**Kick-off: robot vacuum cleaner with lidar**

We build appliances that a large household brand sells under its own name. The brand wants a round robot vacuum that maps the home by lidar. It reopens the price every year, so we start from a works cost of EUR 80 without the dock. Plan for 100,000 a year.

**Where it works**
- Homes with hard floors, short rugs, pets and long hair.
- It must clean under furniture with 110 mm of clearance and pass between chair legs 400 mm apart.
- It must cross door sills of 18 mm and stop at stairs.

**What it must do**
- Suction of 3,000 Pa at full power.
- 2.5 hours on one charge at the usual suction.
- Travel at 0.25 m/s or faster.
- Hold at least 400 ml of dust.
- Notice furniture anywhere along its front half before it pushes with more than 5 N.
- Weigh no more than 3.6 kg, because people carry it upstairs.

**Care by the owner**
- Emptying the dust and clearing hair from the main brush must need no tools.

**The dock exists already**
- Two sprung contacts, 74 mm apart, supply 20 V DC. They stand 10 mm above the floor and touch the robot's underside 54 mm behind its front edge.
- Its infrared beacon works at 38 kHz, 50 mm above the floor.

**Safety**
- The laser must be class 1.

Processes and suppliers are open. Show me early which choices keep us near the cost aim, and say plainly where a target is at risk.

The designer's answer:

**What the home asks of the machine**

I expect 3.2 kg, or 31 N. The hard cases are a drive wheel at an 18 mm sill, a roller jammed by a tassel, and the height under furniture. A round body of 350 mm can turn on the spot and leaves 50 mm in the 400 mm gap.

**Fitting lidar, bin and battery under 110 mm**

The bin lifts out through the top, 18 to 78 mm behind the axle. A lidar in the middle of the robot would cover the bin's front: its base has a radius of 34.5 mm and would overlap the bin by 16 mm. So the turret stands 92.5 mm ahead of the axle.

The battery lies below it. At the rear, 130 mm behind the axle, its 400 g would take 3.9 N × 217 mm = 0.85 N m off the nose. The front caster's estimated fifth of the weight gives only 6.3 N × 127 mm = 0.80 N m, so the robot would tip back.

The stack is the pack from 10 to 48 mm, the board at 56, the lidar base at 65, the beam at 91, above the lid's 84, and the turret's cap at 99.5. A lidar motor on the turret's axis would need 12.3 mm below the lidar base, where the board leaves 7.4. It therefore stands behind the board and drives the head by a round belt at 5 to 1.

**Crossing a sill with 8 mm under the belly**

The bumper's foot rises to 21 mm at the front, and a 30° chin behind it lifts the nose. With fixed axles, a belly resting on an 18 mm sill would hang the wheels 10 mm in the air. Each wheel therefore sits on an arm of 55.8 mm that drops 27°: 55.8 × sin 27° = 25 mm. A spring of about 12 N on a 35 mm lever gives 12 × 35 / 55.8 = 7.5 N at the tyre. The two together stay below the 25 N on the wheels, so on a flat floor the body rests on its stops and doesn't bob.

The motor lies in the barrel on which the arm pivots. Three spur stages give 4 × 4.33 × 3.5 = 60.7 to 1. At 82 rpm the 35 mm wheel runs at 0.30 m/s, and the motor at 4,980 rpm. Climbing the sill takes 12.6 N × 35 mm × sin 61° = 0.39 N m a wheel, against a limit of 0.6. At that limit the last mesh carries 0.6 / 0.0168 = 36 N, about 30 MPa in the nylon pinion's teeth (5 mm wide, module 0.8, form factor 0.3). Moist nylon yields at about 45; the teeth's life has to be tested.

**A roller that follows the floor**

A roller fixed to the chassis would lift the body on a thick rug. Mine hangs in a deck that stands on two skids and can rise 52 × sin 6° = 5.4 mm. The floor bends its blades and bristles by 0.7 mm. The motor lies over the roller's chamber: 37.8 mm between axes, less radii of 23 and 13.85, leaves 0.95 mm. Two stages give 6.9 to 1, and the controller cuts the current at 0.13 N m on the roller. A silicone bellows joins the moving deck to the bin.

The core is 150 mm long, well short of the body's width. One side brush of 59 mm radius at the front right overlaps the roller's end by 32 mm. Its soft arms ride over rug edges.

**3,000 Pa behind the bin**

Pressure comes from rim speed. A 60 mm impeller at 22,000 rpm reaches 69 m/s, and ρu² is 5,700 Pa, of which I need just over half. A 90 mm impeller would do it at 14,700 rpm, but its spiral would be some 107 mm deep, and there is less than 95 mm behind the bin. The fan stands on rubber grommets, with foam at its inlet and outlet. A slotted foam muffler lies before the vents.

The cost aim decides the motors. Wheels, roller, side brush and lidar get brushed ones. Only the fan, where brushes would wear fastest, gets a brushless one.

**Touch, stairs and dock**

The bumper moves 4 mm and also sways, so that slanting hits count. Two steel leaves, 8 × 0.3 mm and 41 mm long, add 0.15 N/mm each, which is 1.2 N over the travel. Two switches trip at 2.6 mm.

Six cliff sensors look down. The front pair sits about 114 mm ahead of the estimated centre of mass, which is 0.38 s at 0.30 m/s. Without a pair at the rear, reversing would rely on the map alone. That pair sits 111 mm behind the axle, so the wheels are still 0.37 s from the edge when it sees the drop.

The charge pads lie 37 mm either side of the middle. Their flats accept about 6 mm of side error, and the chin presses the dock's contacts down from 10 to 8 mm. A window in the bumper, 45.5 to 55.5 mm up, passes the beacon.

**Energy and wiring**

The usual load is 28 W. One row of four 2.6 Ah cells would last 1.3 hours, so I take two rows: 14.4 V × 5.2 Ah = 75 Wh, or 2.7 hours.

Every lead plugs into the edge of the main board. Battery, fan and roller motor have latched plugs with different numbers of ways. Leads to the rear run over the wheel wells. The board's sides have no room for two more sockets, so each rear cliff sensor shares the lead of the side one ahead of it, which runs on past the well. Coils power the lidar head and light carries its data, so no cable turns.

**Pieces for 100,000 a year**

This volume pays for injection moulds. Shells, chassis and ducts are ABS. Gear cases and wheel arms are glass-filled nylon, which is stiffer and holds the shaft distances. Bin and impeller are polycarbonate. Acetal and nylon gears alternate. Walls are mostly 2 to 2.5 mm, with 0.5 to 1° of draft, and 3° where mould halves shut on each other. The arm case is symmetrical, so one mould serves both sides, and of an arm's pieces only the cover is handed.

Axles and caster stem are headed steel; leaves, straps and pads are stamped. Motors, bearings, battery, range finder, sensors, switches and filter are bought.

**Building it and opening it**

Wheel modules, deck, fan, lidar and top are built as groups. Caster and wheel modules enter the chassis from below. Deck, side drive, sensors, ducts, fan, board and lidar follow from above. Then come the bin, the top, the bumper and its strip, the battery and the bottom cover. Roller, guard and side brush go on last.

The owner lifts out the bin and pulls off the guard. The roller slides 5.2 mm sideways out of its drive and drops out. The battery needs eight screws: the side brush's, whose arms lie under the bottom cover, and the cover's seven.

**Check against the brief**

- Furniture, 110 mm: met, 99.5.
- Chair legs, 400 mm: met, 350. The side brush stays inside the flank.
- Rugs, pets and long hair: to be tested. The deck rises 5.4 mm for a rug; how fast hair winds into the roller's bearings has to be found.
- Mass, 3.6 kg: estimated at 3.2, to be weighed.
- Sill, 18 mm: to be tested. Torque is sufficient, but friction alone would need a coefficient of tan 61° = 1.8, so the tyre's lugs must hook the edge. If they slip, they must be deeper or the wheels larger.
- Stairs: to be tested, forward and in reverse. A robot that falls could hit someone below, so cliff sensors look down at the front, the sides and the rear.
- Suction, 3,000 Pa: to be tested; about 3,100 is expected with the inlet shut. That is only 3% over; if it falls short, the fan must turn faster.
- Running time, 2.5 hours: 2.7 by calculation, to be tested. Full suction takes 48 W and gives about 1.6.
- Speed, 0.25 m/s: met, 0.30.
- Dust, 400 ml: not shown. There is room for about 470 after filter, chimney and finger wells. Only some 220 of it lies below the chimney's edge, so a fuller bin can shed dust through its inlet when tipped. The chimney needs a flap, which isn't drawn yet.
- Touch, 5 N: to be tested from the front, where 2 to 4 is expected. Missed for a push square on the flank: there the bumper's guides turn 1.3 mm of sway into 3.2 mm of rearward travel, which takes about 2.5 times the force before friction. The guides need flatter flanks and more sway, and must still centre the bumper. The angle at which friction neither blocks the push nor stops the return has to be found by trial. The top frame's tongues, which leave the bumper's ends only 1.5 mm, must move inward to make room for it. Missed also for a furniture edge 91 to 99.5 mm up, which clears beam and bumper and strikes the turret: its guard must give way and press a switch. How it can yield and still carry a load from above has to be worked out. Neither change is in the model that follows yet, and both hold up its release.
- No tools for bin and main brush: met. The side brush needs a screwdriver.
- Dock: met. The pads lie 2 × 37 = 74 mm apart and 175 − 121 = 54 mm behind the front edge, the charger takes 20 V, and the 38 kHz receiver sits behind the window.
- Laser class 1: specified for the bought range finder, not yet shown. The supplier's report to IEC 60825-1 must also cover a stopped head.
- EUR 80: not costed, so at risk. Brushed motors, the shared arm case and moulded ABS serve it; eight cells and the range finder strain it. Suppliers' prices must be added up before moulds are ordered.

Two more points remain. The turret's three posts are 26° wide, and laser and camera sit 26 mm apart, so each post shadows the scan twice. About 200° is seen in one turn, and the robot's own movement must fill in the rest. Whether the map bears that stays open until it is driven; if not, the posts must be narrower. With one side brush, the robot has to follow walls on its right.

design.py (build123d, millimetres) builds the pieces and their assembly, and ends with product, the parts list, where each made piece names the folder of its shop programs. Its other words: bodies: what moves as one, the first standing still; joins: how the copies of a body hold; joints: a tree, each at 0 in the pose drawn; stops: copies that meet at the end of a range; couples: gears, screws, belts and cables; followers: pushed along until they touch; rolls: how it runs on the floor; springs: their two ends; cables: drawn only; order: each copy with the way it comes from, and how far; show: about six seconds of the product at work; along: threaded on before the wire is fixed; bends: pressed aside as the other moves; carries: the load of its use; yearly: how many are made in a year; spec: the ratings, loads, sizes and flows of such a product; drives: what moves each axis. Part 1 of 5:

FILE: design.py
"""Round robot vacuum with a lidar turret. +y is forward, +x its right side, the floor is z = 0."""

import functools
import math

from build123d import *


def both(*points):
    """Each point on the right, then on the left."""
    return [(side * x, y) for x, y in points for side in (1, -1)]


def polar(r, angle, centre=(0, 0)):
    return (centre[0] + r * math.cos(math.radians(angle)), centre[1] + r * math.sin(math.radians(angle)))


def slope(angle):
    return math.tan(math.radians(angle))


# Mouldings and screws
WALL = 2.5
DRAFT = 1
RIB_DRAFT = 0.5
SHUT_DRAFT = 3  # edges along which the mould's halves shut on each other
ROOT_R, CORNER_R = WALL / 2, 1  # inside corners of the chassis, and of the smaller mouldings
GATE_SINK, GATE_POCKET_R = 0.8, 4.5  # flats and pockets that take a gate's vestige
BIG, SMALL = 2.9, 2.2  # thread-forming screws
PILOT = {BIG: 2.3, SMALL: 1.7}
CLEAR = {BIG: 3.2, SMALL: 2.5}
BOSS = {BIG: 3.1, SMALL: 2.5}  # radius
HEAD_H = {BIG: 2.4, SMALL: 1.8}
PRESS = 0.08  # interference of steel in plastic, on the diameter
MOTOR_PLATE = 1.5  # under a motor's M2.5 screws, which enter 2.5 of its 3
CLIP_D, CLIP_T, CLIP_GROOVE = 4, 0.7, 0.75  # E-clip DIN 6799 4

# Body
R = 175
LOW, TOP = 8, 84
SKIRT_DRAFT = 0.8
EDGE_R = 5
FLANK_GAP = 5.5  # bumper and rear shell each end this far from the axle
RIM_R = 155.5
DECK_Z, DECK_TOP, DECK_R, DECK_LIP_Z = 75.5, 78, 167, 70
TONGUE_R, TONGUE_Y = 171, 18
SCOOP_W, SCOOP_Y = 30, -165.5
VENT_ARC, VENT_TOP = 55.4, 68.5
VENT_ROWS, VENT_ROW_Z, VENT_ROW_PITCH = 7, 23.5, 6.7
VENT_SLOT, VENT_SLOT_H, VENT_SLOT_PITCH = 4, 2.4, 6  # degrees, mm, degrees
BAND_W, BAND_Z = 152, (72, 78)
VENT_EARS, VENT_EAR_Z, VENT_FINS = [(72, -147), (-45, -158)], 24, (246, 270, 294)
CHIN_Y, CHIN_ANGLE, CHIN_RISE = 138, 30, 13  # a sill of 20 passes under the bumper's raised foot and lifts the nose on this ramp

# Lid, front panel and turret
PANEL_Z, PANEL_R = 82, 154.9
SEAM_Y, SEAM_GAP = 76.3, 0.7
TURRET = (0, 92.5)
NOTCH_R, TURRET_R, TURRET_TOP_R, TURRET_TOP = 53, 43, 41, 99.5
CAP_R, CAP_T = 39.3, 0.5
SLOT_Z, SLOT_ARC, SLOT_AT = (89.2, 92.4), 94, (90, 210, 330)
GUARD_EARS, GUARD_EAR_Z = both((48, TURRET[1])), 79.8
HINGE_X, HINGE_Y, HINGE_Z, HINGE_W, HINGE_T, HINGE_PIN_R, LID_OPEN = 97, 90, 79.9, 24, 3.5, 1.8, 95
HINGE_RIBS = 6
PANEL_BOSSES, PANEL_BOSS_Z = both((HINGE_X - 17.5, 81), (HINGE_X + 17.5, 81), (55, 128)), 74
MAGNET_AT = (0, -146)
KEYS_AT = (55, 25)

# Bumper
BUMPER_TRAVEL, BUMPER_SWAY = 4, 1.3
BUMPER_RIM_R, BUMPER_LIP_Z = 161.5, DECK_TOP + 0.3
BUMPER_BOSS_ANGLES, BUMPER_BOSS_R, BUMPER_BOSS_TOP = (12, 42, 76, 104, 138, 168), 170, 20
STRIP_Z, STRIP_TOP, STRIP_R = 10.7, 12.7, 165.6
PEGS, PEG_R = both((124, 95), (87, 127)), 2
WINDOW_W, WINDOW_Z = 44, (45.5, 55.5)
LEAF_T, LEAF_W, LEAF_R, LEAF_ROOT, LEAF_L, LEAF_SET = 0.3, 8, 1.8, 11, 52, 3.1
LEAF_Y, LEAF_Z, LEAF_BOSSES = 162, 44, both((6, 149.5))
BUMP_ANGLE, BUMP_R, BUMP_Z, BUMP_TURN = 65, 159.8, 38, 5  # the switches trip at 2.6 of the bumper's 4

# Chassis and bottom cover
COVER_TOP = 10
FLOOR_Z, FLOOR_TOP = 13, 15.5
FRONT_R, FRONT_SHIFT, FRONT_WALL_Z, SILL_Z = 163, -2, 66, 36
REAR_R, REAR_Y, REAR_WALL_Z = 171.5, -9, 60
RIB_T, RIB_PITCH = 1.5, 28
SHELL_POSTS, SHELL_POST_Z = both((157, -20), (128, -95), (92, -132), (28, 147)), 67
POST_SEAT, POST_PLAY, POST_HOLE = 2 * BOSS[BIG] + 0.3, 0.7, 3.6  # the screws' holes are ISO 273 coarse
COVER_BOSSES = [*both((128, -56), (66, 121)), (-25, -158), (56, -136), (71, 66)]
DECK_HOLE = (-91, 101.5, -9.4, 49)
BAY_FRONT, BAY_REAR, BAY_TOP, BAY_WALL = -15, -80.4, 70, 2.2
PACK = (135, 38, 38)
PACK_AT = (-7, 87.5)
PACK_ROOF, PACK_LEAD_X, PACK_LEAD_Z = 51, -58, 20
CLIFFS = [(49, 139.5, -19), (-49, 139.5, 199), (153.5, 24, 90), (-153.5, 24, 90), (115, -111, 225), (-115, -111, 315)]  # x, y, way of the ear
CLIFF_SIZE, CLIFF_EAR, CLIFF_FACE, CLIFF_Z = (14, 7), 11.5, 12.5, 22
PADS, PAD_W, PAD_T, PAD_Z, PAD_EAR = both((37, 121)), 16, 0.8, 22, 14
SPEAKER_AT = (-88, -106)
SWITCH_ANGLE, SWITCH_R, SWITCH_EAR, SWITCH_Z, SWITCH_TRAVEL = -15, 166, 11, 20, 2

# Wheels and their arms
WHEEL_R, WHEEL_W, WHEEL_X, RIM_SEAT = 35, 18, 117, 29.5
WHEEL_STAGES = [(0.5, 12, 48, 0.35), (0.6, 12, 52, 0.35), (0.8, 12, 42, 0.35)]  # module, pinion, wheel, shift
ARM_FACE, ARM_DROP = 127.5, 27
ARM_RIM, ARM_OUT = 13, 15
BARREL_R, BARREL_L, SADDLE_R = 14.1, 26, 14.25
ARM_SCREWS = [(-11, 0), (22, 16), (22, -16), (77, 0)]
LEVER_H, LEVER_R = 35, 3.5
WELL_X, WELL_Y, WELL_BROW, WELL_LOW, WELL_HIGH = (105, 146), (-38, 72.2), 29, 58, 72
SADDLES_X, CRADLE_X, CRADLE_SCREW_X, CRADLE_SCREW_Y, CRADLE_Z = 10.5, 114.5, 19, 77, 11
ANCHOR_Y, ANCHOR_R = -30, 3.1
TRIP, TRIP_R, TRIP_L = (12.5, 32), 2, 8.5  # peg for the drop switch, ahead of the pivot and above it
DROP_X, DROP_Y, DROP_Z = 128, 42.6, 66  # the switch trips at 24.8 of the arm's 27 degrees

# Caster
CASTER = (0, 132)
CASTER_WELL_R, CASTER_ROOF, CASTER_BOSS_Z = 21, 31, 43
CASTER_ROLLER_R, CASTER_TRAIL, STEM_D, CASTER_PIN = 10, 5, 5, (3, 20)
FORK_LOW, SKID_Y, SKID_ANGLE = 4.5, 6, 40  # the skid takes a sill from the chin down to the roller
FINGER_T, FINGER_GAP, FINGER_ROOT, FINGER_TIP = 2, 1.5, 14.5, 6  # a spring finger in front of each end of the pin, and the slit round it

# Brush deck and roller
ROLLER_Y, ROLLER_Z, ROLLER_X, CORE_L, CORE_R = 20, 19, 8, 150, 12.5
BRUSH_R, ROLLER_PHASE = 19.7, -23  # with the deck on its skids, the floor bends blades and bristles by 0.7
CHAMBER_R, CHAMBER_X, CHAMBER_LOW = 20.5, (-73, 100.3), 5
PIVOT_Y, PIVOT_X, PIVOT_R, REST_Y = 72, 81, 3, -12.5
FLOAT, SINK = 6, 2.37  # degrees: the roller rises 5.4 on a rug, and follows a hollow 2.2 down
NOSE_X, NOSE_Y, NOSE_ANGLE = (-70, 82), (46, 55), 35  # ramp of the guard
STRAP_X, STRAP_PITCH, STRAP_Z = 86.3, 14, 22.3
THROAT_Z, THROAT_W, THROAT_R = 30.5, 51, 7.5  # height, length of its straight part, half height
FOLD_R, NECK_R, KEEPER_POSTS, KEEPER_Z = THROAT_R + 10, THROAT_R + 2.5, both((48.5, -12.8)), 54
LATCH_X, BAR_X, SKIDS_X = (-50, 65), (-25, 25), (-71, 93)
ROLLER_STAGES = [(0.6, 12, 50, 0.35), (0.8, 18, 30, 0)]
ROLLER_LEAN, CASE_EAR = 60, 25.2
ROLLER_RIM, ROLLER_OUT = 14, 16
ROLLER_CASE_SCREWS = [(-15.8, 0), (46, 11.5), (36, -13.5)]  # their heads pass clear of the left wheel's encoder

# Side brush
SIDE_AT, SIDE_R, SIDE_ARMS, SIDE_ARM_R, SIDE_PHASE = (110, 89), 59, 5, 36, -1
SIDE_ARM_Z, SIDE_KNEE, SIDE_RAKE = 6.2, 27, 15  # the arms run under the belly, then rake down
SIDE_STAGES = [(0.5, 10, 56, 0.4), (0.5, 10, 46, 0.4)]
SIDE_WAY, SIDE_FLOOR, SIDE_EAR_Z, SIDE_RIM, SIDE_TOP = 138, 17, 28, 29.5, 31.5
SIDE_EARS = [(20, 20.5), (-18, -4), (50.5, -5)]

# Bin, duct and fan
BIN_X, BIN_Y, BIN_TOP, BIN_WALL, BIN_LID_Z, BIN_LATCH_Z = 96, (-78, -18), 74, 2, 75.4, 62
BIN_GATE = (0, -62)
BIN_FLANGE, GASKET_T, GASKET_GAP = 2.2, 4, 2.7  # the foam is squeezed by a third
FILTER_W, FILTER_T, FILTER_GAP, FILTER_GASKET_T = 110, 10, 1.4, 2
FILTER_MAGNET, FILTER_SENSOR_X = (31, 52.5), 38  # in the top of the filter's frame; on the duct
MOUTH_X, MOUTH_Z = 50, (23, 64)
DUCT_EARS, DUCT_EAR_Z, DUCT_FLANGE = [(-50, -118), (30, -98)], 26, 2.2
FAN = (-25, -132)
FAN_Z, FAN_RIM, FAN_DOME = 41, 59, 66
FAN_EARS, OUTLET_TURN = [polar(46, 141), polar(45, 200), polar(53.5, 6)], 12
IMPELLER_R, EYE_R, BLADE_H, BLADES = 30, 12, 6, 9
SCROLL_R, SCROLL_STEPS = 34.5, (2.5, 6)  # three arcs: the channel grows from 2.4 at the tongue to 14 wide, and is 16 high
OUTLET_X, OUTLET_Y = 27, -26  # inner wall and mouth, in the volute's frame
EXHAUST_X, EXHAUST_Z, EXHAUST_END = (22, 80), (16.5, 66.5), 50
EXHAUST_EARS, EXHAUST_EAR_Z = [(38, -22), (68, -22)], 34
MUFFLER_SEAT, MUFFLER_T, MUFFLER_SLOTS, MUFFLER_SLOT, MUFFLER_PITCH = 37, 8, 4, (6, 36), 12

# Lidar and main board
LIDAR_Z, LIDAR_MOTOR, BELT_Z, BELT_D = 65, 46.5, 71.5, 1.5
LIDAR_TOP = LIDAR_Z + 2
PULLEY_R, TABLE_PULLEY_R, HEAD_R, TABLE_Z = 5, 25, 33, 80
LIDAR_POSTS = both((22, 56), (17, 126.5))
LINK_SCREWS, HOOD_SCREWS, CORE_SCREWS = both((29.5, 0)), both((22.5, -13)), both((11, -11))
HOOD_BOSS_Z, HOOD_TOP, CORE_Z, EYES_X = 92, 96, 83, 13
DOCK_EYE_AT, DOCK_EYE_Z = (0, 141.5), 47
BOARD_AT, BOARD_Z, BOARD_SIZE, BOARD_T = (0, 89.5), 56, (160, 55), 1.6
BOARD_HOLES = [(54, 14), (-54, 9.5), *both((54, -14))]
# what is plugged in: ways, edge of the board (its outward angle), place along that edge
SOCKETS = {
    "left wheel": (6, 180, -19), "left drop": (2, 180, -7.5), "left cliff": (5, 180, 2), "fan": (4, 180, 13.5), "speaker": (2, 180, 23),
    "right wheel": (6, 0, -19), "right drop": (2, 0, -7.5), "right cliff": (5, 0, 2), "power switch": (2, 0, 13.5), "side motor": (3, 0, 23),
    "left bumper": (2, 90, -67.5), "battery": (6, 90, -55.5), "front left cliff": (4, 90, -42), "charge": (3, 90, -32),
    "dock": (4, 90, 34), "front right cliff": (4, 90, 46), "filter": (2, 90, 57), "right bumper": (2, 90, 67.5),
    "lidar": (7, 270, 40), "keys": (4, 270, 55), "roller motor": (2, 270, 66),
}
HEAVY = ("battery", "fan", "roller motor")  # each has a latched Micro-Fit 3.0 plug of its own size; the rest are JST PH


def centres(stages):
    """Distances of a gear train's shafts from its motor."""
    return [round(sum(m * (pinion + wheel) / 2 for m, pinion, wheel, _ in stages[:k]), 2) for k in range(len(stages) + 1)]


WHEEL_SHAFTS = centres(WHEEL_STAGES)
ARM_L = WHEEL_SHAFTS[-1]
ROLLER_MOTOR = centres(ROLLER_STAGES)[-1]
ROLLER_IDLER = ROLLER_MOTOR - centres(ROLLER_STAGES)[1]
SIDE_MOTOR = centres(SIDE_STAGES)[-1]
SIDE_IDLER = SIDE_MOTOR - centres(SIDE_STAGES)[1]
SPRING_X = ARM_FACE + (ARM_RIM + ARM_OUT) / 2
SPRING_Z, SPRING_D, SPRING_WIRE = WHEEL_R + LEVER_H, 6.5, 0.7
SPRING_EYE_R, SPRING_POST_R = 1.2, 2  # the lever's hole and the anchor's post
SPRING_L = ARM_L - LEVER_R - ANCHOR_Y - ANCHOR_R  # its coils, between lever and anchor
SPRING_HOOKED = ARM_L - SPRING_EYE_R - ANCHOR_Y + SPRING_POST_R  # inside its hooks

# Subminiature microswitch with lever, 20 x 10
MICRO_HX = -8.6  # lever's hinge along x
MICRO_HY = 7.6  # lever's hinge above the mounting holes
MICRO_REACH = 16  # lever's length from its hinge
MICRO_LIFT = 12.5  # lever's slope at rest
MICRO_WIDE = 3.6  # lever width
MICRO_ROLLER = 0  # roller diameter, 0 for a plain lever
MICRO_RISE = 0  # roller's axis above the lever
MICRO_L = 19.8  # case length
MICRO_H = 10.2  # case height
MICRO_T = 6.4  # case thickness
MICRO_BELOW = 2.9  # mounting holes above the case's foot
MICRO_PITCH = 9.5  # between the mounting holes
MICRO_HOLE = 2.35  # mounting hole
MICRO_PX = -2.5  # plunger from the middle, along x
MICRO_PD = 2  # plunger diameter
MICRO_TX = [-8, 0.8, 8]  # terminals along x
MICRO_TERM_W = 3.2  # terminal width
MICRO_TERM_L = 6.4  # terminal length
MICRO_TERM_T = 0.5  # terminal thickness
MICRO_EYE = 1.6  # hole in the terminal, 0 for none
MICRO_STROKE = 12.5  # it switches at 7.5 degrees, +-0.8 mm at the tip; bumper and arms press the tip 1.3 mm further
MICRO_HOLES = [(-MICRO_PITCH / 2, 0), (MICRO_PITCH / 2, 0)]

# Rubber grommet 8 x 5
GROMMET_HOLE = 8  # hole in the panel
GROMMET_T = 1.5  # panel thickness
GROMMET_BORE = 5  # bore, for the cable
GROMMET_OD = 12  # flange diameter
GROMMET_F = 1.8  # flange thickness, each side
GROMMET_H = 5.1  # height over all
GROMMET_SKIN = 0  # skin that closes the bore at the outer face, 0 if open

# Where the units lie
ARM = {side: Plane((side * ARM_FACE, ARM_L, WHEEL_R), (0, -1, 0), (side, 0, 0)).location for side in (1, -1)}
SWITCH_SIDE = {1: Location(), -1: Pos(0, 0, MICRO_T) * Rot(0, 180, 0)}  # on the left a switch lies on its other face
BUMP_SWITCH = {side: Rot(0, 0, side * (BUMP_ANGLE - 90)) * Pos(0, BUMP_R, BUMP_Z) * Rot(0, 0, side * BUMP_TURN) * SWITCH_SIDE[side] for side in (1, -1)}
DROP_SWITCH = {side: Pos(side * DROP_X, DROP_Y, DROP_Z) * SWITCH_SIDE[side] for side in (1, -1)}
ROLLER = Pos(ROLLER_X, ROLLER_Y, ROLLER_Z)
ROLLER_CASE = Plane((CHAMBER_X[0], ROLLER_Y, ROLLER_Z), (0, *polar(1, ROLLER_LEAN)), (-1, 0, 0)).location
SIDE = Pos(*SIDE_AT) * Rot(0, 0, SIDE_WAY)
POWER_SWITCH = Rot(0, 0, SWITCH_ANGLE) * Pos(SWITCH_R, 0)
CLIFF = [Pos(x, y) * Rot(0, 0, way) for x, y, way in CLIFFS]
REARWARD = Rot(90, 0, 0)  # for pieces that are moulded along y: their z points to the rear, their y up
FORWARD = Plane((0, 0, 0), (-1, 0, 0), (0, 1, 0)).location
ACROSS = Plane.YZ.location  # sketches in y and z, extruded along x
VOLUTE = Rot(0, 0, OUTLET_TURN)
OUTLET = Pos(*FAN) * VOLUTE
EXHAUST = OUTLET * REARWARD


def plan(place, points):
    """Points of a unit, seen from above."""
    return [tuple((place * Pos(*p)).position)[:2] for p in points]


# ---------------------------------------------------------------- sketches and features


def disc(r, at=((0, 0),)):
    with BuildSketch() as sketch:
        with Locations(*at):
            Circle(r)
    return sketch.sketch


def rect(x0, x1, y0, y1, r=0, mirrored=False):
    """A rectangle between these lines, with round corners; mirrored: also on the other side of x = 0."""
    centre = ((x0 + x1) / 2, (y0 + y1) / 2)
    with BuildSketch() as sketch:
        with Locations(*(both(centre) if mirrored else [centre])):
            RectangleRounded(abs(x1 - x0), abs(y1 - y0), r) if r else Rectangle(abs(x1 - x0), abs(y1 - y0))
    return sketch.sketch


def polygon(*points):
    anticlockwise = sum(a[0] * b[1] - a[1] * b[0] for a, b in zip(points, points[1:] + points[:1])) > 0
    with BuildSketch() as sketch:
        with BuildLine():
            Polyline(*(points if anticlockwise else points[::-1]), close=True)
        make_face()
    return sketch.sketch


def hull(*circles):
    """The outline of a band drawn round circles (x, y, r), given anticlockwise."""
    ways = [math.degrees(math.atan2(b[1] - a[1], b[0] - a[0]) - math.acos((a[2] - b[2]) / math.dist(a[:2], b[:2]))) for a, b in zip(circles, circles[1:] + circles[:1])]
    with BuildSketch() as sketch:
        with BuildLine():
            for k, (x, y, r) in enumerate(circles):
                before, after, following = ways[k - 1], ways[k], circles[(k + 1) % len(circles)]
                CenterArc((x, y), r, before, (after - before) % 360)
                Line(polar(r, after, (x, y)), polar(following[2], after, following))
        make_face()
    return sketch.sketch


def sector(r, middle, arc):
    return polygon((0, 0), polar(r, middle - arc / 2), polar(r, middle), polar(r, middle + arc / 2))


def oval(length, r, at=(0, 0)):
    return hull((at[0] - length / 2, at[1], r), (at[0] + length / 2, at[1], r))


def teeth(stage, pinion):
    """Involute teeth of 20 degrees. A pinion has a tooth on +x, a wheel a gap on -x."""
    module, count, shift = (stage[0], stage[1], stage[3]) if pinion else (stage[0], stage[2], -stage[3])
    pitch = module * count / 2
    base, tip, root = pitch * math.cos(math.radians(20)), pitch + module * (0.9 + shift), pitch - module * (1.25 - shift)
    involute = lambda angle: math.tan(angle) - angle
    half = lambda r: math.degrees((math.pi / 2 + 2 * shift * slope(20) - 0.08) / count + involute(math.radians(20)) - involute(math.acos(min(base / r, 1))))
    radii, step, edges = (max(base, root), 0.6 * max(base, root) + 0.4 * tip, tip), 360 / count, []
    for k in range(count):
        middle = k * step + (0 if pinion else 180 + step / 2)
        up, down = ([polar(r, middle + way * half(r)) for r in radii] for way in (-1, 1))
        edges += [Edge.make_three_point_arc(*up), Edge.make_line(up[2], down[2]), Edge.make_three_point_arc(*down[::-1])]
        floor = [down[0], *([polar(root, middle + half(base)), polar(root, middle + step - half(base))] if root < base else []), polar(radii[0], middle + step - half(radii[0]))]
        edges += [Edge.make_line(a, b) for a, b in zip(floor, floor[1:])]
    return Sketch([Face(Wire(edges))])


def pad(outline, z0, z1, draft=DRAFT, mode=Mode.ADD, on=Location()):
    """Extrudes the outline from z0 to z1; the draft narrows it toward z1."""
    return extrude(outline.moved(on * Pos(0, 0, z0)), abs(z1 - z0), dir=Plane(on).z_dir * math.copysign(1, z1 - z0), taper=draft, mode=mode)


def pocket(outline, z0, z1, draft=DRAFT, on=Location()):
    return pad(outline, z0, z1, draft, Mode.SUBTRACT, on)


def round_pad(outline, z0, z1, r, draft=DRAFT, mode=Mode.ADD):
    """A pad whose edge at z1 is rounded."""
    with BuildPart() as body:
        pad(outline, z0, z1, draft)
        fillet(body.edges().filter_by_position(Axis.Z, z1 - 0.01, z1 + 0.01), r)
    return body.part if mode == Mode.PRIVATE else add(body.part, mode=mode)


def round_pocket(outline, z0, z1, r, draft=DRAFT):
    return round_pad(outline, z0, z1, r, draft, Mode.SUBTRACT)


def roots(body, z):
    """The inside corners in which walls stand on the level z."""
    return body.edges().filter_by_position(Axis.Z, z - 0.01, z + 0.01).filter_by(lambda edge: edge.is_interior)


def rooted(walls, z=FLOOR_TOP, r=ROOT_R, thick=WALL):
    """The walls with round roots, on a floor at z that is still to be trimmed."""
    with BuildPart() as body:
        pad(disc(R + 10), z - thick, z, 0)
        add(walls)
        fillet(roots(body, z), r)
    return body.part


def spun(profile, at=((0, 0),), mode=Mode.ADD, rounds=(), on=Location()):
    """Revolves a profile of (r, z) about upright axes; rounds: (corner, radius)."""
    with BuildPart() as body:
        with BuildSketch(Plane.XZ) as section:
            with BuildLine():
                Polyline(*profile, close=True)
            make_face()
            for corner, radius in rounds:
                fillet(section.vertices().sort_by_distance((*profile[corner], 0))[0], radius)
        revolve(axis=Axis.Z)
    copies = [body.part.moved(on * Pos(*p)) for p in at]
    return Compound(copies) if mode == Mode.PRIVATE else add(copies, mode=mode)


def bosses(at, foot, top, screw, r=None):
    r = r or BOSS[screw]
    pad(disc(r + abs(top - foot) * slope(DRAFT), at), foot, top)


def pilots(at, mouth, floor, screw, on=Location()):
    """Pilot holes with a lead-in."""
    r, way = PILOT[screw] / 2, math.copysign(1, floor - mouth)
    spun([(0, mouth), (r + 0.4, mouth), (r, mouth + way * 0.5), (r - 0.04, floor), (0, floor)], at, Mode.SUBTRACT, on=on)


def bores(at, d, mouth, floor, lead=0.3, on=Location()):
    """Plain holes with a lead-in."""
    way = math.copysign(1, floor - mouth)
    spun([(0, mouth), (d / 2 + lead, mouth), (d / 2, mouth + way * lead), (d / 2, floor), (0, floor)], at, Mode.SUBTRACT, on=on)


def holes(at, d, z0, z1):
    pocket(disc(d / 2, at), z0, z1, 0)


def skirt_r(z):
    return R - (z - LOW) * slope(SKIRT_DRAFT)


def skirt(inset=0, low=LOW, top=TOP):
    """The solid inside the drafted side wall."""
    return spun([(0, low), (skirt_r(low) - inset, low), (skirt_r(top) - inset, top), (0, top)], mode=Mode.PRIVATE)


def ramp(y, z, rise=20, angle=CHIN_ANGLE):
    """The room under a ramp that leaves the height z at y and runs on level when it has risen so far."""
    return pad(polygon((y, z), (y + rise / slope(angle), z + rise), (R + 40, z + rise), (R + 40, z)), -R - 40, R + 40, 0, Mode.PRIVATE, ACROSS)


# The faces of the chin: where each would leave the height of the belly
CHIN_BACK, CHIN_INSIDE, FOOT_Y, STRIP_Y = CHIN_Y - 4, CHIN_Y - 9, CHIN_Y - 2, CHIN_Y + 2


# ---------------------------------------------------------------- shells


@functools.cache
def top_frame_body():
    """The top frame as a solid: rear shell with its rim, deck, and a tongue under each end of the bumper."""
    with BuildPart() as body:
        spun([(0, LOW), (R, LOW), (skirt_r(TOP), TOP), (RIM_R + 0.1, TOP), (RIM_R, DECK_TOP), (0, DECK_TOP)], rounds=[(2, EDGE_R), (3, 0.8)])
        pad(rect(-200, 200, -200, -FLANK_GAP + 0.3), LOW, TOP, RIB_DRAFT, Mode.INTERSECT)
        with BuildPart():
            pad(disc(TONGUE_R), LOW, DECK_TOP, SKIRT_DRAFT)
            pad(rect(-200, 200, -12, TONGUE_Y + 5), LOW, DECK_TOP, RIB_DRAFT, Mode.INTERSECT)
        spun([(0, DECK_LIP_Z), (DECK_R, DECK_LIP_Z), (DECK_R - 0.15, DECK_TOP), (0, DECK_TOP)], rounds=[(2, 1.5)])
        with BuildSketch(Plane.YZ):  # finger scoop
            with BuildLine():
                ThreePointArc((-RIM_R + 2, DECK_TOP + 0.5), (SCOOP_Y + 5, DECK_TOP + 2.1), (SCOOP_Y, TOP))
                Polyline((SCOOP_Y, TOP), (SCOOP_Y, TOP + 1), (-RIM_R + 2, TOP + 1), (-RIM_R + 2, DECK_TOP + 0.5))
            make_face()
        extrude(amount=SCOOP_W / 2, both=True, mode=Mode.SUBTRACT)
    return body.part


def band():
    """The shallow band above the vents."""
    return pad(rect(-BAND_W / 2, BAND_W / 2, *BAND_Z, 1.5), 140, 210, 0, Mode.PRIVATE, REARWARD) - skirt(0.7)


def before_tongues():
    """The room under the deck's lip, ahead of the tongues' leaning ends."""
    return pad(rect(-R - 40, R + 40, TONGUE_Y, R + 40), LOW, DECK_LIP_Z, SHUT_DRAFT, Mode.PRIVATE)


def vent_opening():
    return pad(sector(R + 60, 270, VENT_ARC + 0.5), LOW, VENT_TOP + 0.3, RIB_DRAFT, Mode.PRIVATE)


def switch_notch():
    return pad(rect(0, 20, -5.8, 5.8).moved(POWER_SWITCH), LOW, LOW + 4.6, SHUT_DRAFT, Mode.PRIVATE)


def make_top_frame():
    under_rim = TOP - WALL
    with BuildPart() as frame:
        add(top_frame_body())
        with BuildPart(mode=Mode.SUBTRACT):  # the room in the rear shell
            spun([(0, LOW), (R - WALL, LOW), (skirt_r(under_rim) - WALL, under_rim), (RIM_R + WALL + 0.1, under_rim), (RIM_R + WALL, DECK_Z), (0, DECK_Z)], rounds=[(2, EDGE_R - WALL)])
            pad(rect(-200, 200, -200, -FLANK_GAP - WALL + 0.3), LOW, TOP, RIB_DRAFT, Mode.INTERSECT)
            pocket(rect(-SCOOP_W / 2 - 2, SCOOP_W / 2 + 2, SCOOP_Y + 2, -150), under_rim, DECK_Z + 1.4)
        pocket(disc(TONGUE_R - 2), LOW, DECK_LIP_Z, SKIRT_DRAFT)
        add(before_tongues(), mode=Mode.SUBTRACT)
        pocket(disc(DECK_R - 2), DECK_LIP_Z, DECK_Z)
        with BuildPart():  # ledge under the edge of lid and front panel
            spun([(PANEL_R - 2.3, DECK_TOP), (PANEL_R - 0.2, DECK_TOP), (PANEL_R - 0.3, PANEL_Z), (PANEL_R - 2.2, PANEL_Z)])
            pad(rect(-200, 200, -FLANK_GAP + 2, 200), DECK_TOP, PANEL_Z, DRAFT, Mode.INTERSECT)
        pad(disc(1.8, both((110, -100), (40, -144))), DECK_TOP, PANEL_Z)  # rests for the lid
        # openings
        pocket(rect(-BIN_X - 7, BIN_X + 7, BIN_Y[0] - 5.5, BIN_Y[1] + 5.5, 14), DECK_TOP, DECK_Z)
        pocket(disc(HEAD_R + 4, [TURRET]), DECK_TOP, DECK_Z)
        pocket(disc(GATE_POCKET_R, [(0, TURRET[1] - TURRET_R)]), DECK_TOP, DECK_TOP - GATE_SINK)  # under the turret guard's gate
        pocket(rect(HINGE_X - HINGE_W / 2 - 0.4, HINGE_X + HINGE_W / 2 + 0.4, HINGE_Y - 20, HINGE_Y + 4, 0.5, True), DECK_TOP, DECK_Z)
        holes([(KEYS_AT[0], KEYS_AT[1] + 4)], 14, DECK_Z, DECK_TOP)
        # cheeks for the lid's pins
        for x in (HINGE_X - HINGE_W / 2 - 2.4, HINGE_X + HINGE_W / 2 + 2.4):
            for y in (HINGE_Y - HINGE_PIN_R - 1.1, HINGE_Y + HINGE_PIN_R + 1.1):
                pad(rect(x - 1.9, x + 1.9, y - 0.95, y + 0.95, mirrored=True), DECK_TOP, PANEL_Z - 0.2)
        # bosses and cups
        with BuildPart():
            bosses(SHELL_POSTS, under_rim, SHELL_POST_Z, BIG)
            pad(disc(RIM_R + 1), under_rim, DECK_Z, 0, Mode.SUBTRACT)
        pilots(SHELL_POSTS[:6], SHELL_POST_Z, under_rim - 1, BIG)
        pilots(SHELL_POSTS[6:], SHELL_POST_Z, DECK_Z + 0.5, BIG)
        bosses(GUARD_EARS, DECK_Z, DECK_TOP - 6.5, SMALL)
        pilots(GUARD_EARS, DECK_TOP, DECK_TOP - 5.4, SMALL)
        bosses(PANEL_BOSSES, DECK_Z, PANEL_BOSS_Z - 2, SMALL, 4.5)
        pocket(disc(2.9, PANEL_BOSSES), DECK_TOP, PANEL_BOSS_Z)
        holes(PANEL_BOSSES, CLEAR[SMALL], PANEL_BOSS_Z - 2, PANEL_BOSS_Z)
        bosses(LIDAR_POSTS[:2], DECK_Z, LIDAR_TOP + HEAD_H[BIG], SMALL)  # they stand on the lidar's rear screws and lead a load on the turret into the chassis
        pocket(disc(1.3, LIDAR_POSTS[:2]), DECK_TOP, LIDAR_TOP + HEAD_H[BIG] + 2)
        bosses([MAGNET_AT], DECK_Z, DECK_TOP - 4.5, SMALL, 4.5)
        bores([MAGNET_AT], 6.1, DECK_TOP, DECK_TOP - 3)
        stop = (Pos(0, PIVOT_Y, ROLLER_Z) * Rot(-FLOAT, 0, 0) * Pos(0, -PIVOT_Y, -ROLLER_Z) * ROLLER_CASE * Pos(ROLLER_MOTOR, 0, ROLLER_RIM)).position
        pad(rect(stop.X - 1.5, stop.X + 1.5, stop.Y - 6, stop.Y + 6), DECK_Z, stop.Z + 14)  # stops the brush deck
        # notches for the vent panel and the power switch
        add(vent_opening(), mode=Mode.SUBTRACT)
        add(switch_notch(), mode=Mode.SUBTRACT)
        for angle in VENT_FINS:  # they back the vent panel's upper edge
            pad(rect(R - 7.2, R - WALL, -0.8, 0.8).moved(Rot(0, 0, angle)), under_rim + 0.3, VENT_TOP + 0.3, RIB_DRAFT)
            pad(rect(R - 7, skirt_r(VENT_TOP) - WALL - 0.1, -0.65, 0.65).moved(Rot(0, 0, angle)), VENT_TOP + 0.3, VENT_TOP - 5)
        add(band(), mode=Mode.SUBTRACT)
    return frame.part


def make_vent_panel():
    """Moulded along z, which points to the rear."""
    with BuildPart() as panel:
        add((skirt(0, LOW, VENT_TOP) - skirt(WALL, LOW - 1, TOP)).moved(REARWARD.inverse()))
        pad(sector(R + 20, 270, VENT_ARC), 0, TOP, 0, Mode.INTERSECT, REARWARD.inverse())
        fillet(panel.edges().group_by(Axis.Y)[-1].filter_by(GeomType.LINE), 2)
        with BuildSketch(Plane.XY.offset(140)):
            for row in range(VENT_ROWS):
                count = 9 - row % 2
                for k in range(count):
                    x0, x1 = (polar(R, 90 - (k - (count - 1) / 2) * VENT_SLOT_PITCH - end * VENT_SLOT / 2)[0] for end in (-1, 1))
                    with Locations(((x0 + x1) / 2, VENT_ROW_Z + row * VENT_ROW_PITCH)):
                        SlotOverall(x1 - x0, VENT_SLOT_H)
        extrude(amount=40, mode=Mode.SUBTRACT)
        with BuildPart():  # two ears
            for x, y in VENT_EARS:
                pad(rect(x - 4, x + 4, VENT_EAR_Z + 1.9, VENT_EAR_Z + 4.1), 12 - y, -y - 4, RIB_DRAFT)
            add(skirt(WALL / 2).moved(REARWARD.inverse()), mode=Mode.INTERSECT)
        pocket(disc(CLEAR[SMALL] / 2, VENT_EARS), VENT_EAR_Z, VENT_EAR_Z + 5, 0, REARWARD.inverse())
    return panel.part


def bumper_half():
    """The room ahead of the flank gaps."""
    return pad(rect(-200, 200, FLANK_GAP - 0.3, 200), LOW, TOP + 10, RIB_DRAFT, Mode.PRIVATE)


@functools.cache
def bumper_body():
    with BuildPart() as body:
        spun([(0, LOW), (R, LOW), (skirt_r(TOP), TOP), (BUMPER_RIM_R + 0.1, TOP), (BUMPER_RIM_R, BUMPER_LIP_Z), (0, BUMPER_LIP_Z)], rounds=[(2, EDGE_R), (3, 1.2)])
        add(bumper_half(), mode=Mode.INTERSECT)
    return body.part


def window_outline(more=0):
    return rect(-WINDOW_W / 2 - more, WINDOW_W / 2 + more, WINDOW_Z[0] - more, WINDOW_Z[1] + more, 3 + more)


# The strip's screws: angle, place, and how far the foot is raised there
STRIP_SCREWS = [(angle, spot, CHIN_RISE * (spot[1] > CHIN_Y)) for angle in BUMPER_BOSS_ANGLES for spot in [polar(BUMPER_BOSS_R, angle)]]


def make_bumper():
    under_rim = TOP - WALL
    with BuildPart() as bumper:
        add(bumper_body())
        spun([(0, LOW), (R - WALL, LOW), (skirt_r(under_rim) - WALL, under_rim), (BUMPER_RIM_R + 2.1, under_rim), (BUMPER_RIM_R + 2, BUMPER_LIP_Z), (0, BUMPER_LIP_Z)], mode=Mode.SUBTRACT, rounds=[(2, EDGE_R - WALL)])
        add(ramp(FOOT_Y, LOW, CHIN_RISE), mode=Mode.SUBTRACT)
        for angle, spot, lift in STRIP_SCREWS:  # bosses for the strip, and a web across the rim over each
            pad(hull((BUMPER_BOSS_R, 0, 2.35), (BUMPER_BOSS_R + 1.8, 0, 2.35)).moved(Rot(0, 0, angle)), BUMPER_BOSS_TOP + lift, STRIP_TOP + lift)
            pad(rect(BUMPER_RIM_R + 1.5, R - 2.7, -2.45, 2.45).moved(Rot(0, 0, angle)), under_rim + 0.3, BUMPER_LIP_Z)
            pilots([spot], STRIP_TOP + lift, STRIP_TOP + lift + 5.6, SMALL)
        pocket(window_outline(), R - 10, R + 1, 0, FORWARD)  # for the dock's beacon
    return bumper.part


def make_dock_window():
    """Moulded along z, which points forward."""
    with BuildPart() as window:
        pad(window_outline(-0.1), 160, R + 1, 0)
        add((skirt() - skirt(WALL, LOW - 1, TOP + 1)).moved(FORWARD.inverse()), mode=Mode.INTERSECT)
        with BuildPart():  # flange that is welded to the bumper
            pad(window_outline(2.5), 160, R + 1, 0)
            add((skirt(WALL) - skirt(WALL + 1.1, LOW - 1, TOP + 1)).moved(FORWARD.inverse()), mode=Mode.INTERSECT)
    return window.part


def make_bumper_strip():
    """Closes the bumper from below; its pegs lie in the chassis' windows."""
    with BuildPart() as strip:
        with BuildSketch(Plane.XY.offset(STRIP_Z)):
            Circle(skirt_r(STRIP_TOP) - WALL - 0.2)
            Circle(STRIP_R, mode=Mode.SUBTRACT)
            add(rect(-200, 200, TONGUE_Y + BUMPER_TRAVEL + 0.5, skirt_r(STRIP_TOP) - WALL - 0.2 - GATE_SINK), mode=Mode.INTERSECT)  # a flat in front takes the gate
            add([sector(200, angle, 8) & disc(STRIP_R + 2) for angle in (BUMP_ANGLE, 180 - BUMP_ANGLE)], mode=Mode.SUBTRACT)  # clears the switches' posts
            for x, y in PEGS:
                add(hull((x, y, 5), (x * 1.07, y * 1.07, 5)))
        extrude(amount=STRIP_TOP - STRIP_Z + CHIN_RISE)
        knee = STRIP_Y + CHIN_RISE / slope(CHIN_ANGLE)
        under = [(0, STRIP_Z), (STRIP_Y, STRIP_Z), (knee, STRIP_Z + CHIN_RISE), (R, STRIP_Z + CHIN_RISE)]
        pad(polygon(*under, *((y, z + STRIP_TOP - STRIP_Z) for y, z in under[::-1])), -R, R, 0, Mode.INTERSECT, ACROSS)  # it follows the bumper's foot
        spun([(0, STRIP_TOP), (PEG_R, STRIP_TOP), (PEG_R, FLOOR_TOP), (PEG_R - 0.5, FLOOR_TOP + 0.6), (0, FLOOR_TOP + 0.6)], PEGS)
        holes([spot for _, spot, _ in STRIP_SCREWS], CLEAR[SMALL], STRIP_Z, STRIP_TOP + CHIN_RISE)
    return strip.part


def hinge_blanks():
    """The drafted blocks from which the lid's goose-necks are cut."""
    return pad(rect(HINGE_X - HINGE_W / 2, HINGE_X + HINGE_W / 2, HINGE_Y - 22, HINGE_Y + 6, mirrored=True), PANEL_Z, HINGE_Z - 20, SHUT_DRAFT, Mode.PRIVATE)


def make_lid():
    edge = SEAM_Y - SEAM_GAP
    inner = HINGE_Y - edge
    outer = inner + HINGE_T
    heel = (HINGE_Y - SEAM_Y) * math.cos(math.radians(LID_OPEN)) + (PANEL_Z - HINGE_Z) * math.sin(math.radians(LID_OPEN))  # here the open neck meets the front panel
    with BuildPart() as lid:
        with BuildSketch(Plane.XY.offset(PANEL_Z)):
            Circle(PANEL_R)
            add(rect(-200, 200, edge, 200), mode=Mode.SUBTRACT)
            add(disc(NOTCH_R, [TURRET]), mode=Mode.SUBTRACT)
        extrude(amount=TOP - PANEL_Z)
        fillet(lid.edges().group_by(Axis.Z)[-1], 0.5)
        with BuildPart():  # goose-neck hinges
            with BuildSketch(Plane.YZ):
                with Locations((HINGE_Y, HINGE_Z)):
                    Circle(outer)
                    Circle(inner, mode=Mode.SUBTRACT)
                add(rect(0, HINGE_Y, 0, HINGE_Z), mode=Mode.INTERSECT)
                add(rect(HINGE_Y - outer, edge, HINGE_Z, PANEL_Z))
                add(polygon((HINGE_Y - heel + 0.25, HINGE_Z), (HINGE_Y - heel - 0.02, HINGE_Z - inner - 1), (HINGE_Y, HINGE_Z - outer), (HINGE_Y + HINGE_PIN_R + 1.2, HINGE_Z - outer), (HINGE_Y + HINGE_PIN_R, HINGE_Z)))
            extrude(amount=R, both=True)
            add(hinge_blanks(), mode=Mode.INTERSECT)
        for side in (1, -1):
            pad(disc(HINGE_PIN_R, [(HINGE_Y, HINGE_Z)]), side * (HINGE_X - HINGE_W / 2 - 4), side * (HINGE_X + HINGE_W / 2 + 4), 0, on=Plane.YZ.location)
        pocket(rect(HINGE_X - HINGE_W / 2, HINGE_X + HINGE_W / 2, HINGE_Y - 3, HINGE_Y - heel + 0.25, mirrored=True), HINGE_Z + 2, HINGE_Z - 2, 0)
        # ribs and the magnet's boss
        for y, half in ((-100, 95), (0, 135)):
            pad(rect(-half, half, y - 0.6, y + 0.6), PANEL_Z, PANEL_Z - 2)
        for k in range(HINGE_RIBS):
            x = HINGE_X + (k / (HINGE_RIBS - 1) - 0.5) * (HINGE_W - 3)
            pad(rect(x - 0.6, x + 0.6, edge - 55, edge - 1, mirrored=True), PANEL_Z, DECK_TOP + 0.6)
        bosses([MAGNET_AT], PANEL_Z, DECK_TOP + 0.3, SMALL, 4.2)
        bores([MAGNET_AT], 6.1, DECK_TOP + 0.3, PANEL_Z)
    return lid.part


def make_front_panel():
    with BuildPart() as panel:
        with BuildSketch(Plane.XY.offset(PANEL_Z)):
            Circle(PANEL_R)
            add(rect(-200, 200, SEAM_Y, 200), mode=Mode.INTERSECT)
            add(disc(NOTCH_R - SEAM_GAP, [TURRET]))
            add(disc(TURRET_R + 0.5, [TURRET]), mode=Mode.SUBTRACT)
        extrude(amount=TOP - PANEL_Z)
        fillet(panel.edges().group_by(Axis.Z)[-1], 0.5)
        bosses(PANEL_BOSSES, PANEL_Z, PANEL_BOSS_Z, SMALL)
        pilots(PANEL_BOSSES, PANEL_BOSS_Z, PANEL_Z - 0.2, SMALL)
    return panel.part


def turret_slot(angle):
    """One of the three windows through which the laser looks."""
    r, z = (SLOT_Z[1] - SLOT_Z[0]) / 2, sum(SLOT_Z) / 2
    with BuildPart() as slot:
        pad(sector(2 * TURRET_R, angle, SLOT_ARC - 4), *SLOT_Z, 0)
        for end in (-1, 1):
            pad(disc(r - 0.02, [(0, z)]), TURRET_R - 8, TURRET_R + 4, 0, on=Rot(0, 0, angle - 90 + end * (SLOT_ARC / 2 - 2)) * FORWARD)
    return slot.part


def turret_room():
    return spun([(0, DECK_TOP), (TURRET_R - 1.9, DECK_TOP), (TURRET_R - 2, TOP), (TURRET_TOP_R - 1.8, TURRET_TOP - 2.5), (0, TURRET_TOP - 2.5)], mode=Mode.PRIVATE, rounds=[(3, 1)])


def make_turret_guard():
    seat = TURRET_TOP - CAP_T
    with BuildPart() as guard:
        spun([(0, DECK_TOP), (TURRET_R + 0.1, DECK_TOP), (TURRET_R, TOP), (TURRET_TOP_R, TURRET_TOP), (CAP_R + 0.1, TURRET_TOP), (CAP_R + 0.1, seat), (0, seat)], rounds=[(3, 1.2)])
        pad(oval(2 * GUARD_EARS[0][0], 4.5), DECK_TOP, GUARD_EAR_Z)
        add(turret_room(), mode=Mode.SUBTRACT)
        add([turret_slot(angle) for angle in SLOT_AT], mode=Mode.SUBTRACT)
        holes([(x, 0) for x, _ in GUARD_EARS], CLEAR[SMALL], DECK_TOP, GUARD_EAR_Z)
    return guard.part


def make_turret_cap():
    with BuildPart() as cap:
        pad(disc(CAP_R), 0, CAP_T, 0)
    return cap.part


# ---------------------------------------------------------------- chassis


def hollow_posts(at, foot, top, r):
    """Tall posts that are cored from below: their bodies and their cores."""
    base = r + (top - foot) * slope(DRAFT)
    return pad(disc(base, at), foot, top, DRAFT, Mode.PRIVATE), disc(base - 1.6, at)


def front_outline(inset=0):
    return disc(FRONT_R - inset, [(0, FRONT_SHIFT)])


def pack_outline(more):
    (x, y), (long, wide, _) = PACK_AT, PACK
    return rect(x - long / 2 - more, x + long / 2 + more, y - wide / 2 - more, y + wide / 2 + more, 1.5 + more)


@functools.cache
def wells():
    """The solid bodies of the wheel wells, the battery bay and the caster well."""
    (x0, x1), (y0, y1) = WELL_X, WELL_Y
    outline, roof = rect(x0 - WALL, x1 + WALL, y0 - WALL, y1 + WALL, 6, True), WELL_LOW + 2
    brow = round_pad(rect(x0 - WALL, ARM_FACE + 4.5, y0 - WALL, WELL_BROW + WALL, 6, True), FLOOR_Z, WELL_HIGH + 2, ROOT_R + 2, mode=Mode.PRIVATE)
    with BuildPart() as body:
        add(rooted(brow, roof))
        pad(outline, FLOOR_Z, TOP, DRAFT, Mode.INTERSECT)
        pad(outline, FLOOR_Z, roof)
        round_pad(pack_outline(1 + WALL), FLOOR_Z, PACK_ROOF, WALL)
        pad(disc(CASTER_WELL_R + WALL, [CASTER]), FLOOR_Z, CASTER_ROOF + WALL)
    return body.part


SADDLE_FROM = STRAP_X + 3.4  # it runs on through the floor, where the motor's encoder passes


def saddle_room(side):
    """The arch in which an arm's barrel turns; its sides lean."""
    section = hull((ARM_L, WHEEL_R, SADDLE_R), (ARM_L, -WHEEL_R, SADDLE_R + 2 * WHEEL_R * math.sin(math.radians(SHUT_DRAFT))))
    return pad(section, side * SADDLE_FROM, side * ARM_FACE, 0, Mode.PRIVATE, ACROSS)


def lead_notch():
    """The battery's lead passes through it."""
    return pad(rect(PACK_LEAD_X - 8, PACK_LEAD_X + 8, PACK_AT[1] + 15, PACK_AT[1] + 29, 2), FLOOR_Z, 42, SHUT_DRAFT, Mode.PRIVATE)


CRADLE_BOSSES = both((CRADLE_X - CRADLE_SCREW_X, CRADLE_SCREW_Y), (CRADLE_X + CRADLE_SCREW_X, CRADLE_SCREW_Y))
STRAP_BOSSES = both((STRAP_X, PIVOT_Y - STRAP_PITCH / 2), (STRAP_X, PIVOT_Y + STRAP_PITCH / 2))
CLIFF_BOSSES = [plan(place, [(CLIFF_EAR, 0)])[0] for place in CLIFF]
PAD_BOSSES = [(x + math.copysign(PAD_EAR, x), y) for x, y in PADS]
BUMP_BOSSES = [p for side in (1, -1) for p in plan(BUMP_SWITCH[side], MICRO_HOLES)]
DROP_BOSSES = [p for side in (1, -1) for p in plan(DROP_SWITCH[side], MICRO_HOLES)]
SWITCH_BOSSES = plan(POWER_SWITCH, [(0, SWITCH_EAR), (0, -SWITCH_EAR)])
SIDE_POSTS = plan(SIDE, SIDE_EARS)
FAN_POSTS = plan(Pos(*FAN), FAN_EARS)
EXHAUST_POSTS = plan(OUTLET, EXHAUST_EARS)
BOARD_BOSSES = plan(Pos(*BOARD_AT), BOARD_HOLES)
SPEAKER_HOLES = [SPEAKER_AT, *(polar(5, 60 * k, SPEAKER_AT) for k in range(6)), *(polar(10, 24 * k, SPEAKER_AT) for k in range(15))]
FAN_SEAT = FAN_Z - GROMMET_F
WASHER_Z = FAN_Z + GROMMET_T + GROMMET_F - 0.6  # the grommets' flanges are squeezed by a sixth


def cliff_outline(more=0):
    long, wide = (size / 2 + more for size in CLIFF_SIZE)
    return rect(-long, long, -wide, wide, 1 + more)


def peg_window():
    """Its front vee centres the bumper. Its rear vee stops a slanting hit with the near switch pressed as far as by a straight one."""
    r, back = PEG_R + 0.1, 0.1 - BUMPER_TRAVEL
    flank = back + BUMPER_SWAY * slope(90 - BUMP_ANGLE)
    return hull((0, -0.1, r), (-BUMPER_SWAY, flank, r), (0, back, r), (BUMPER_SWAY, flank, r))
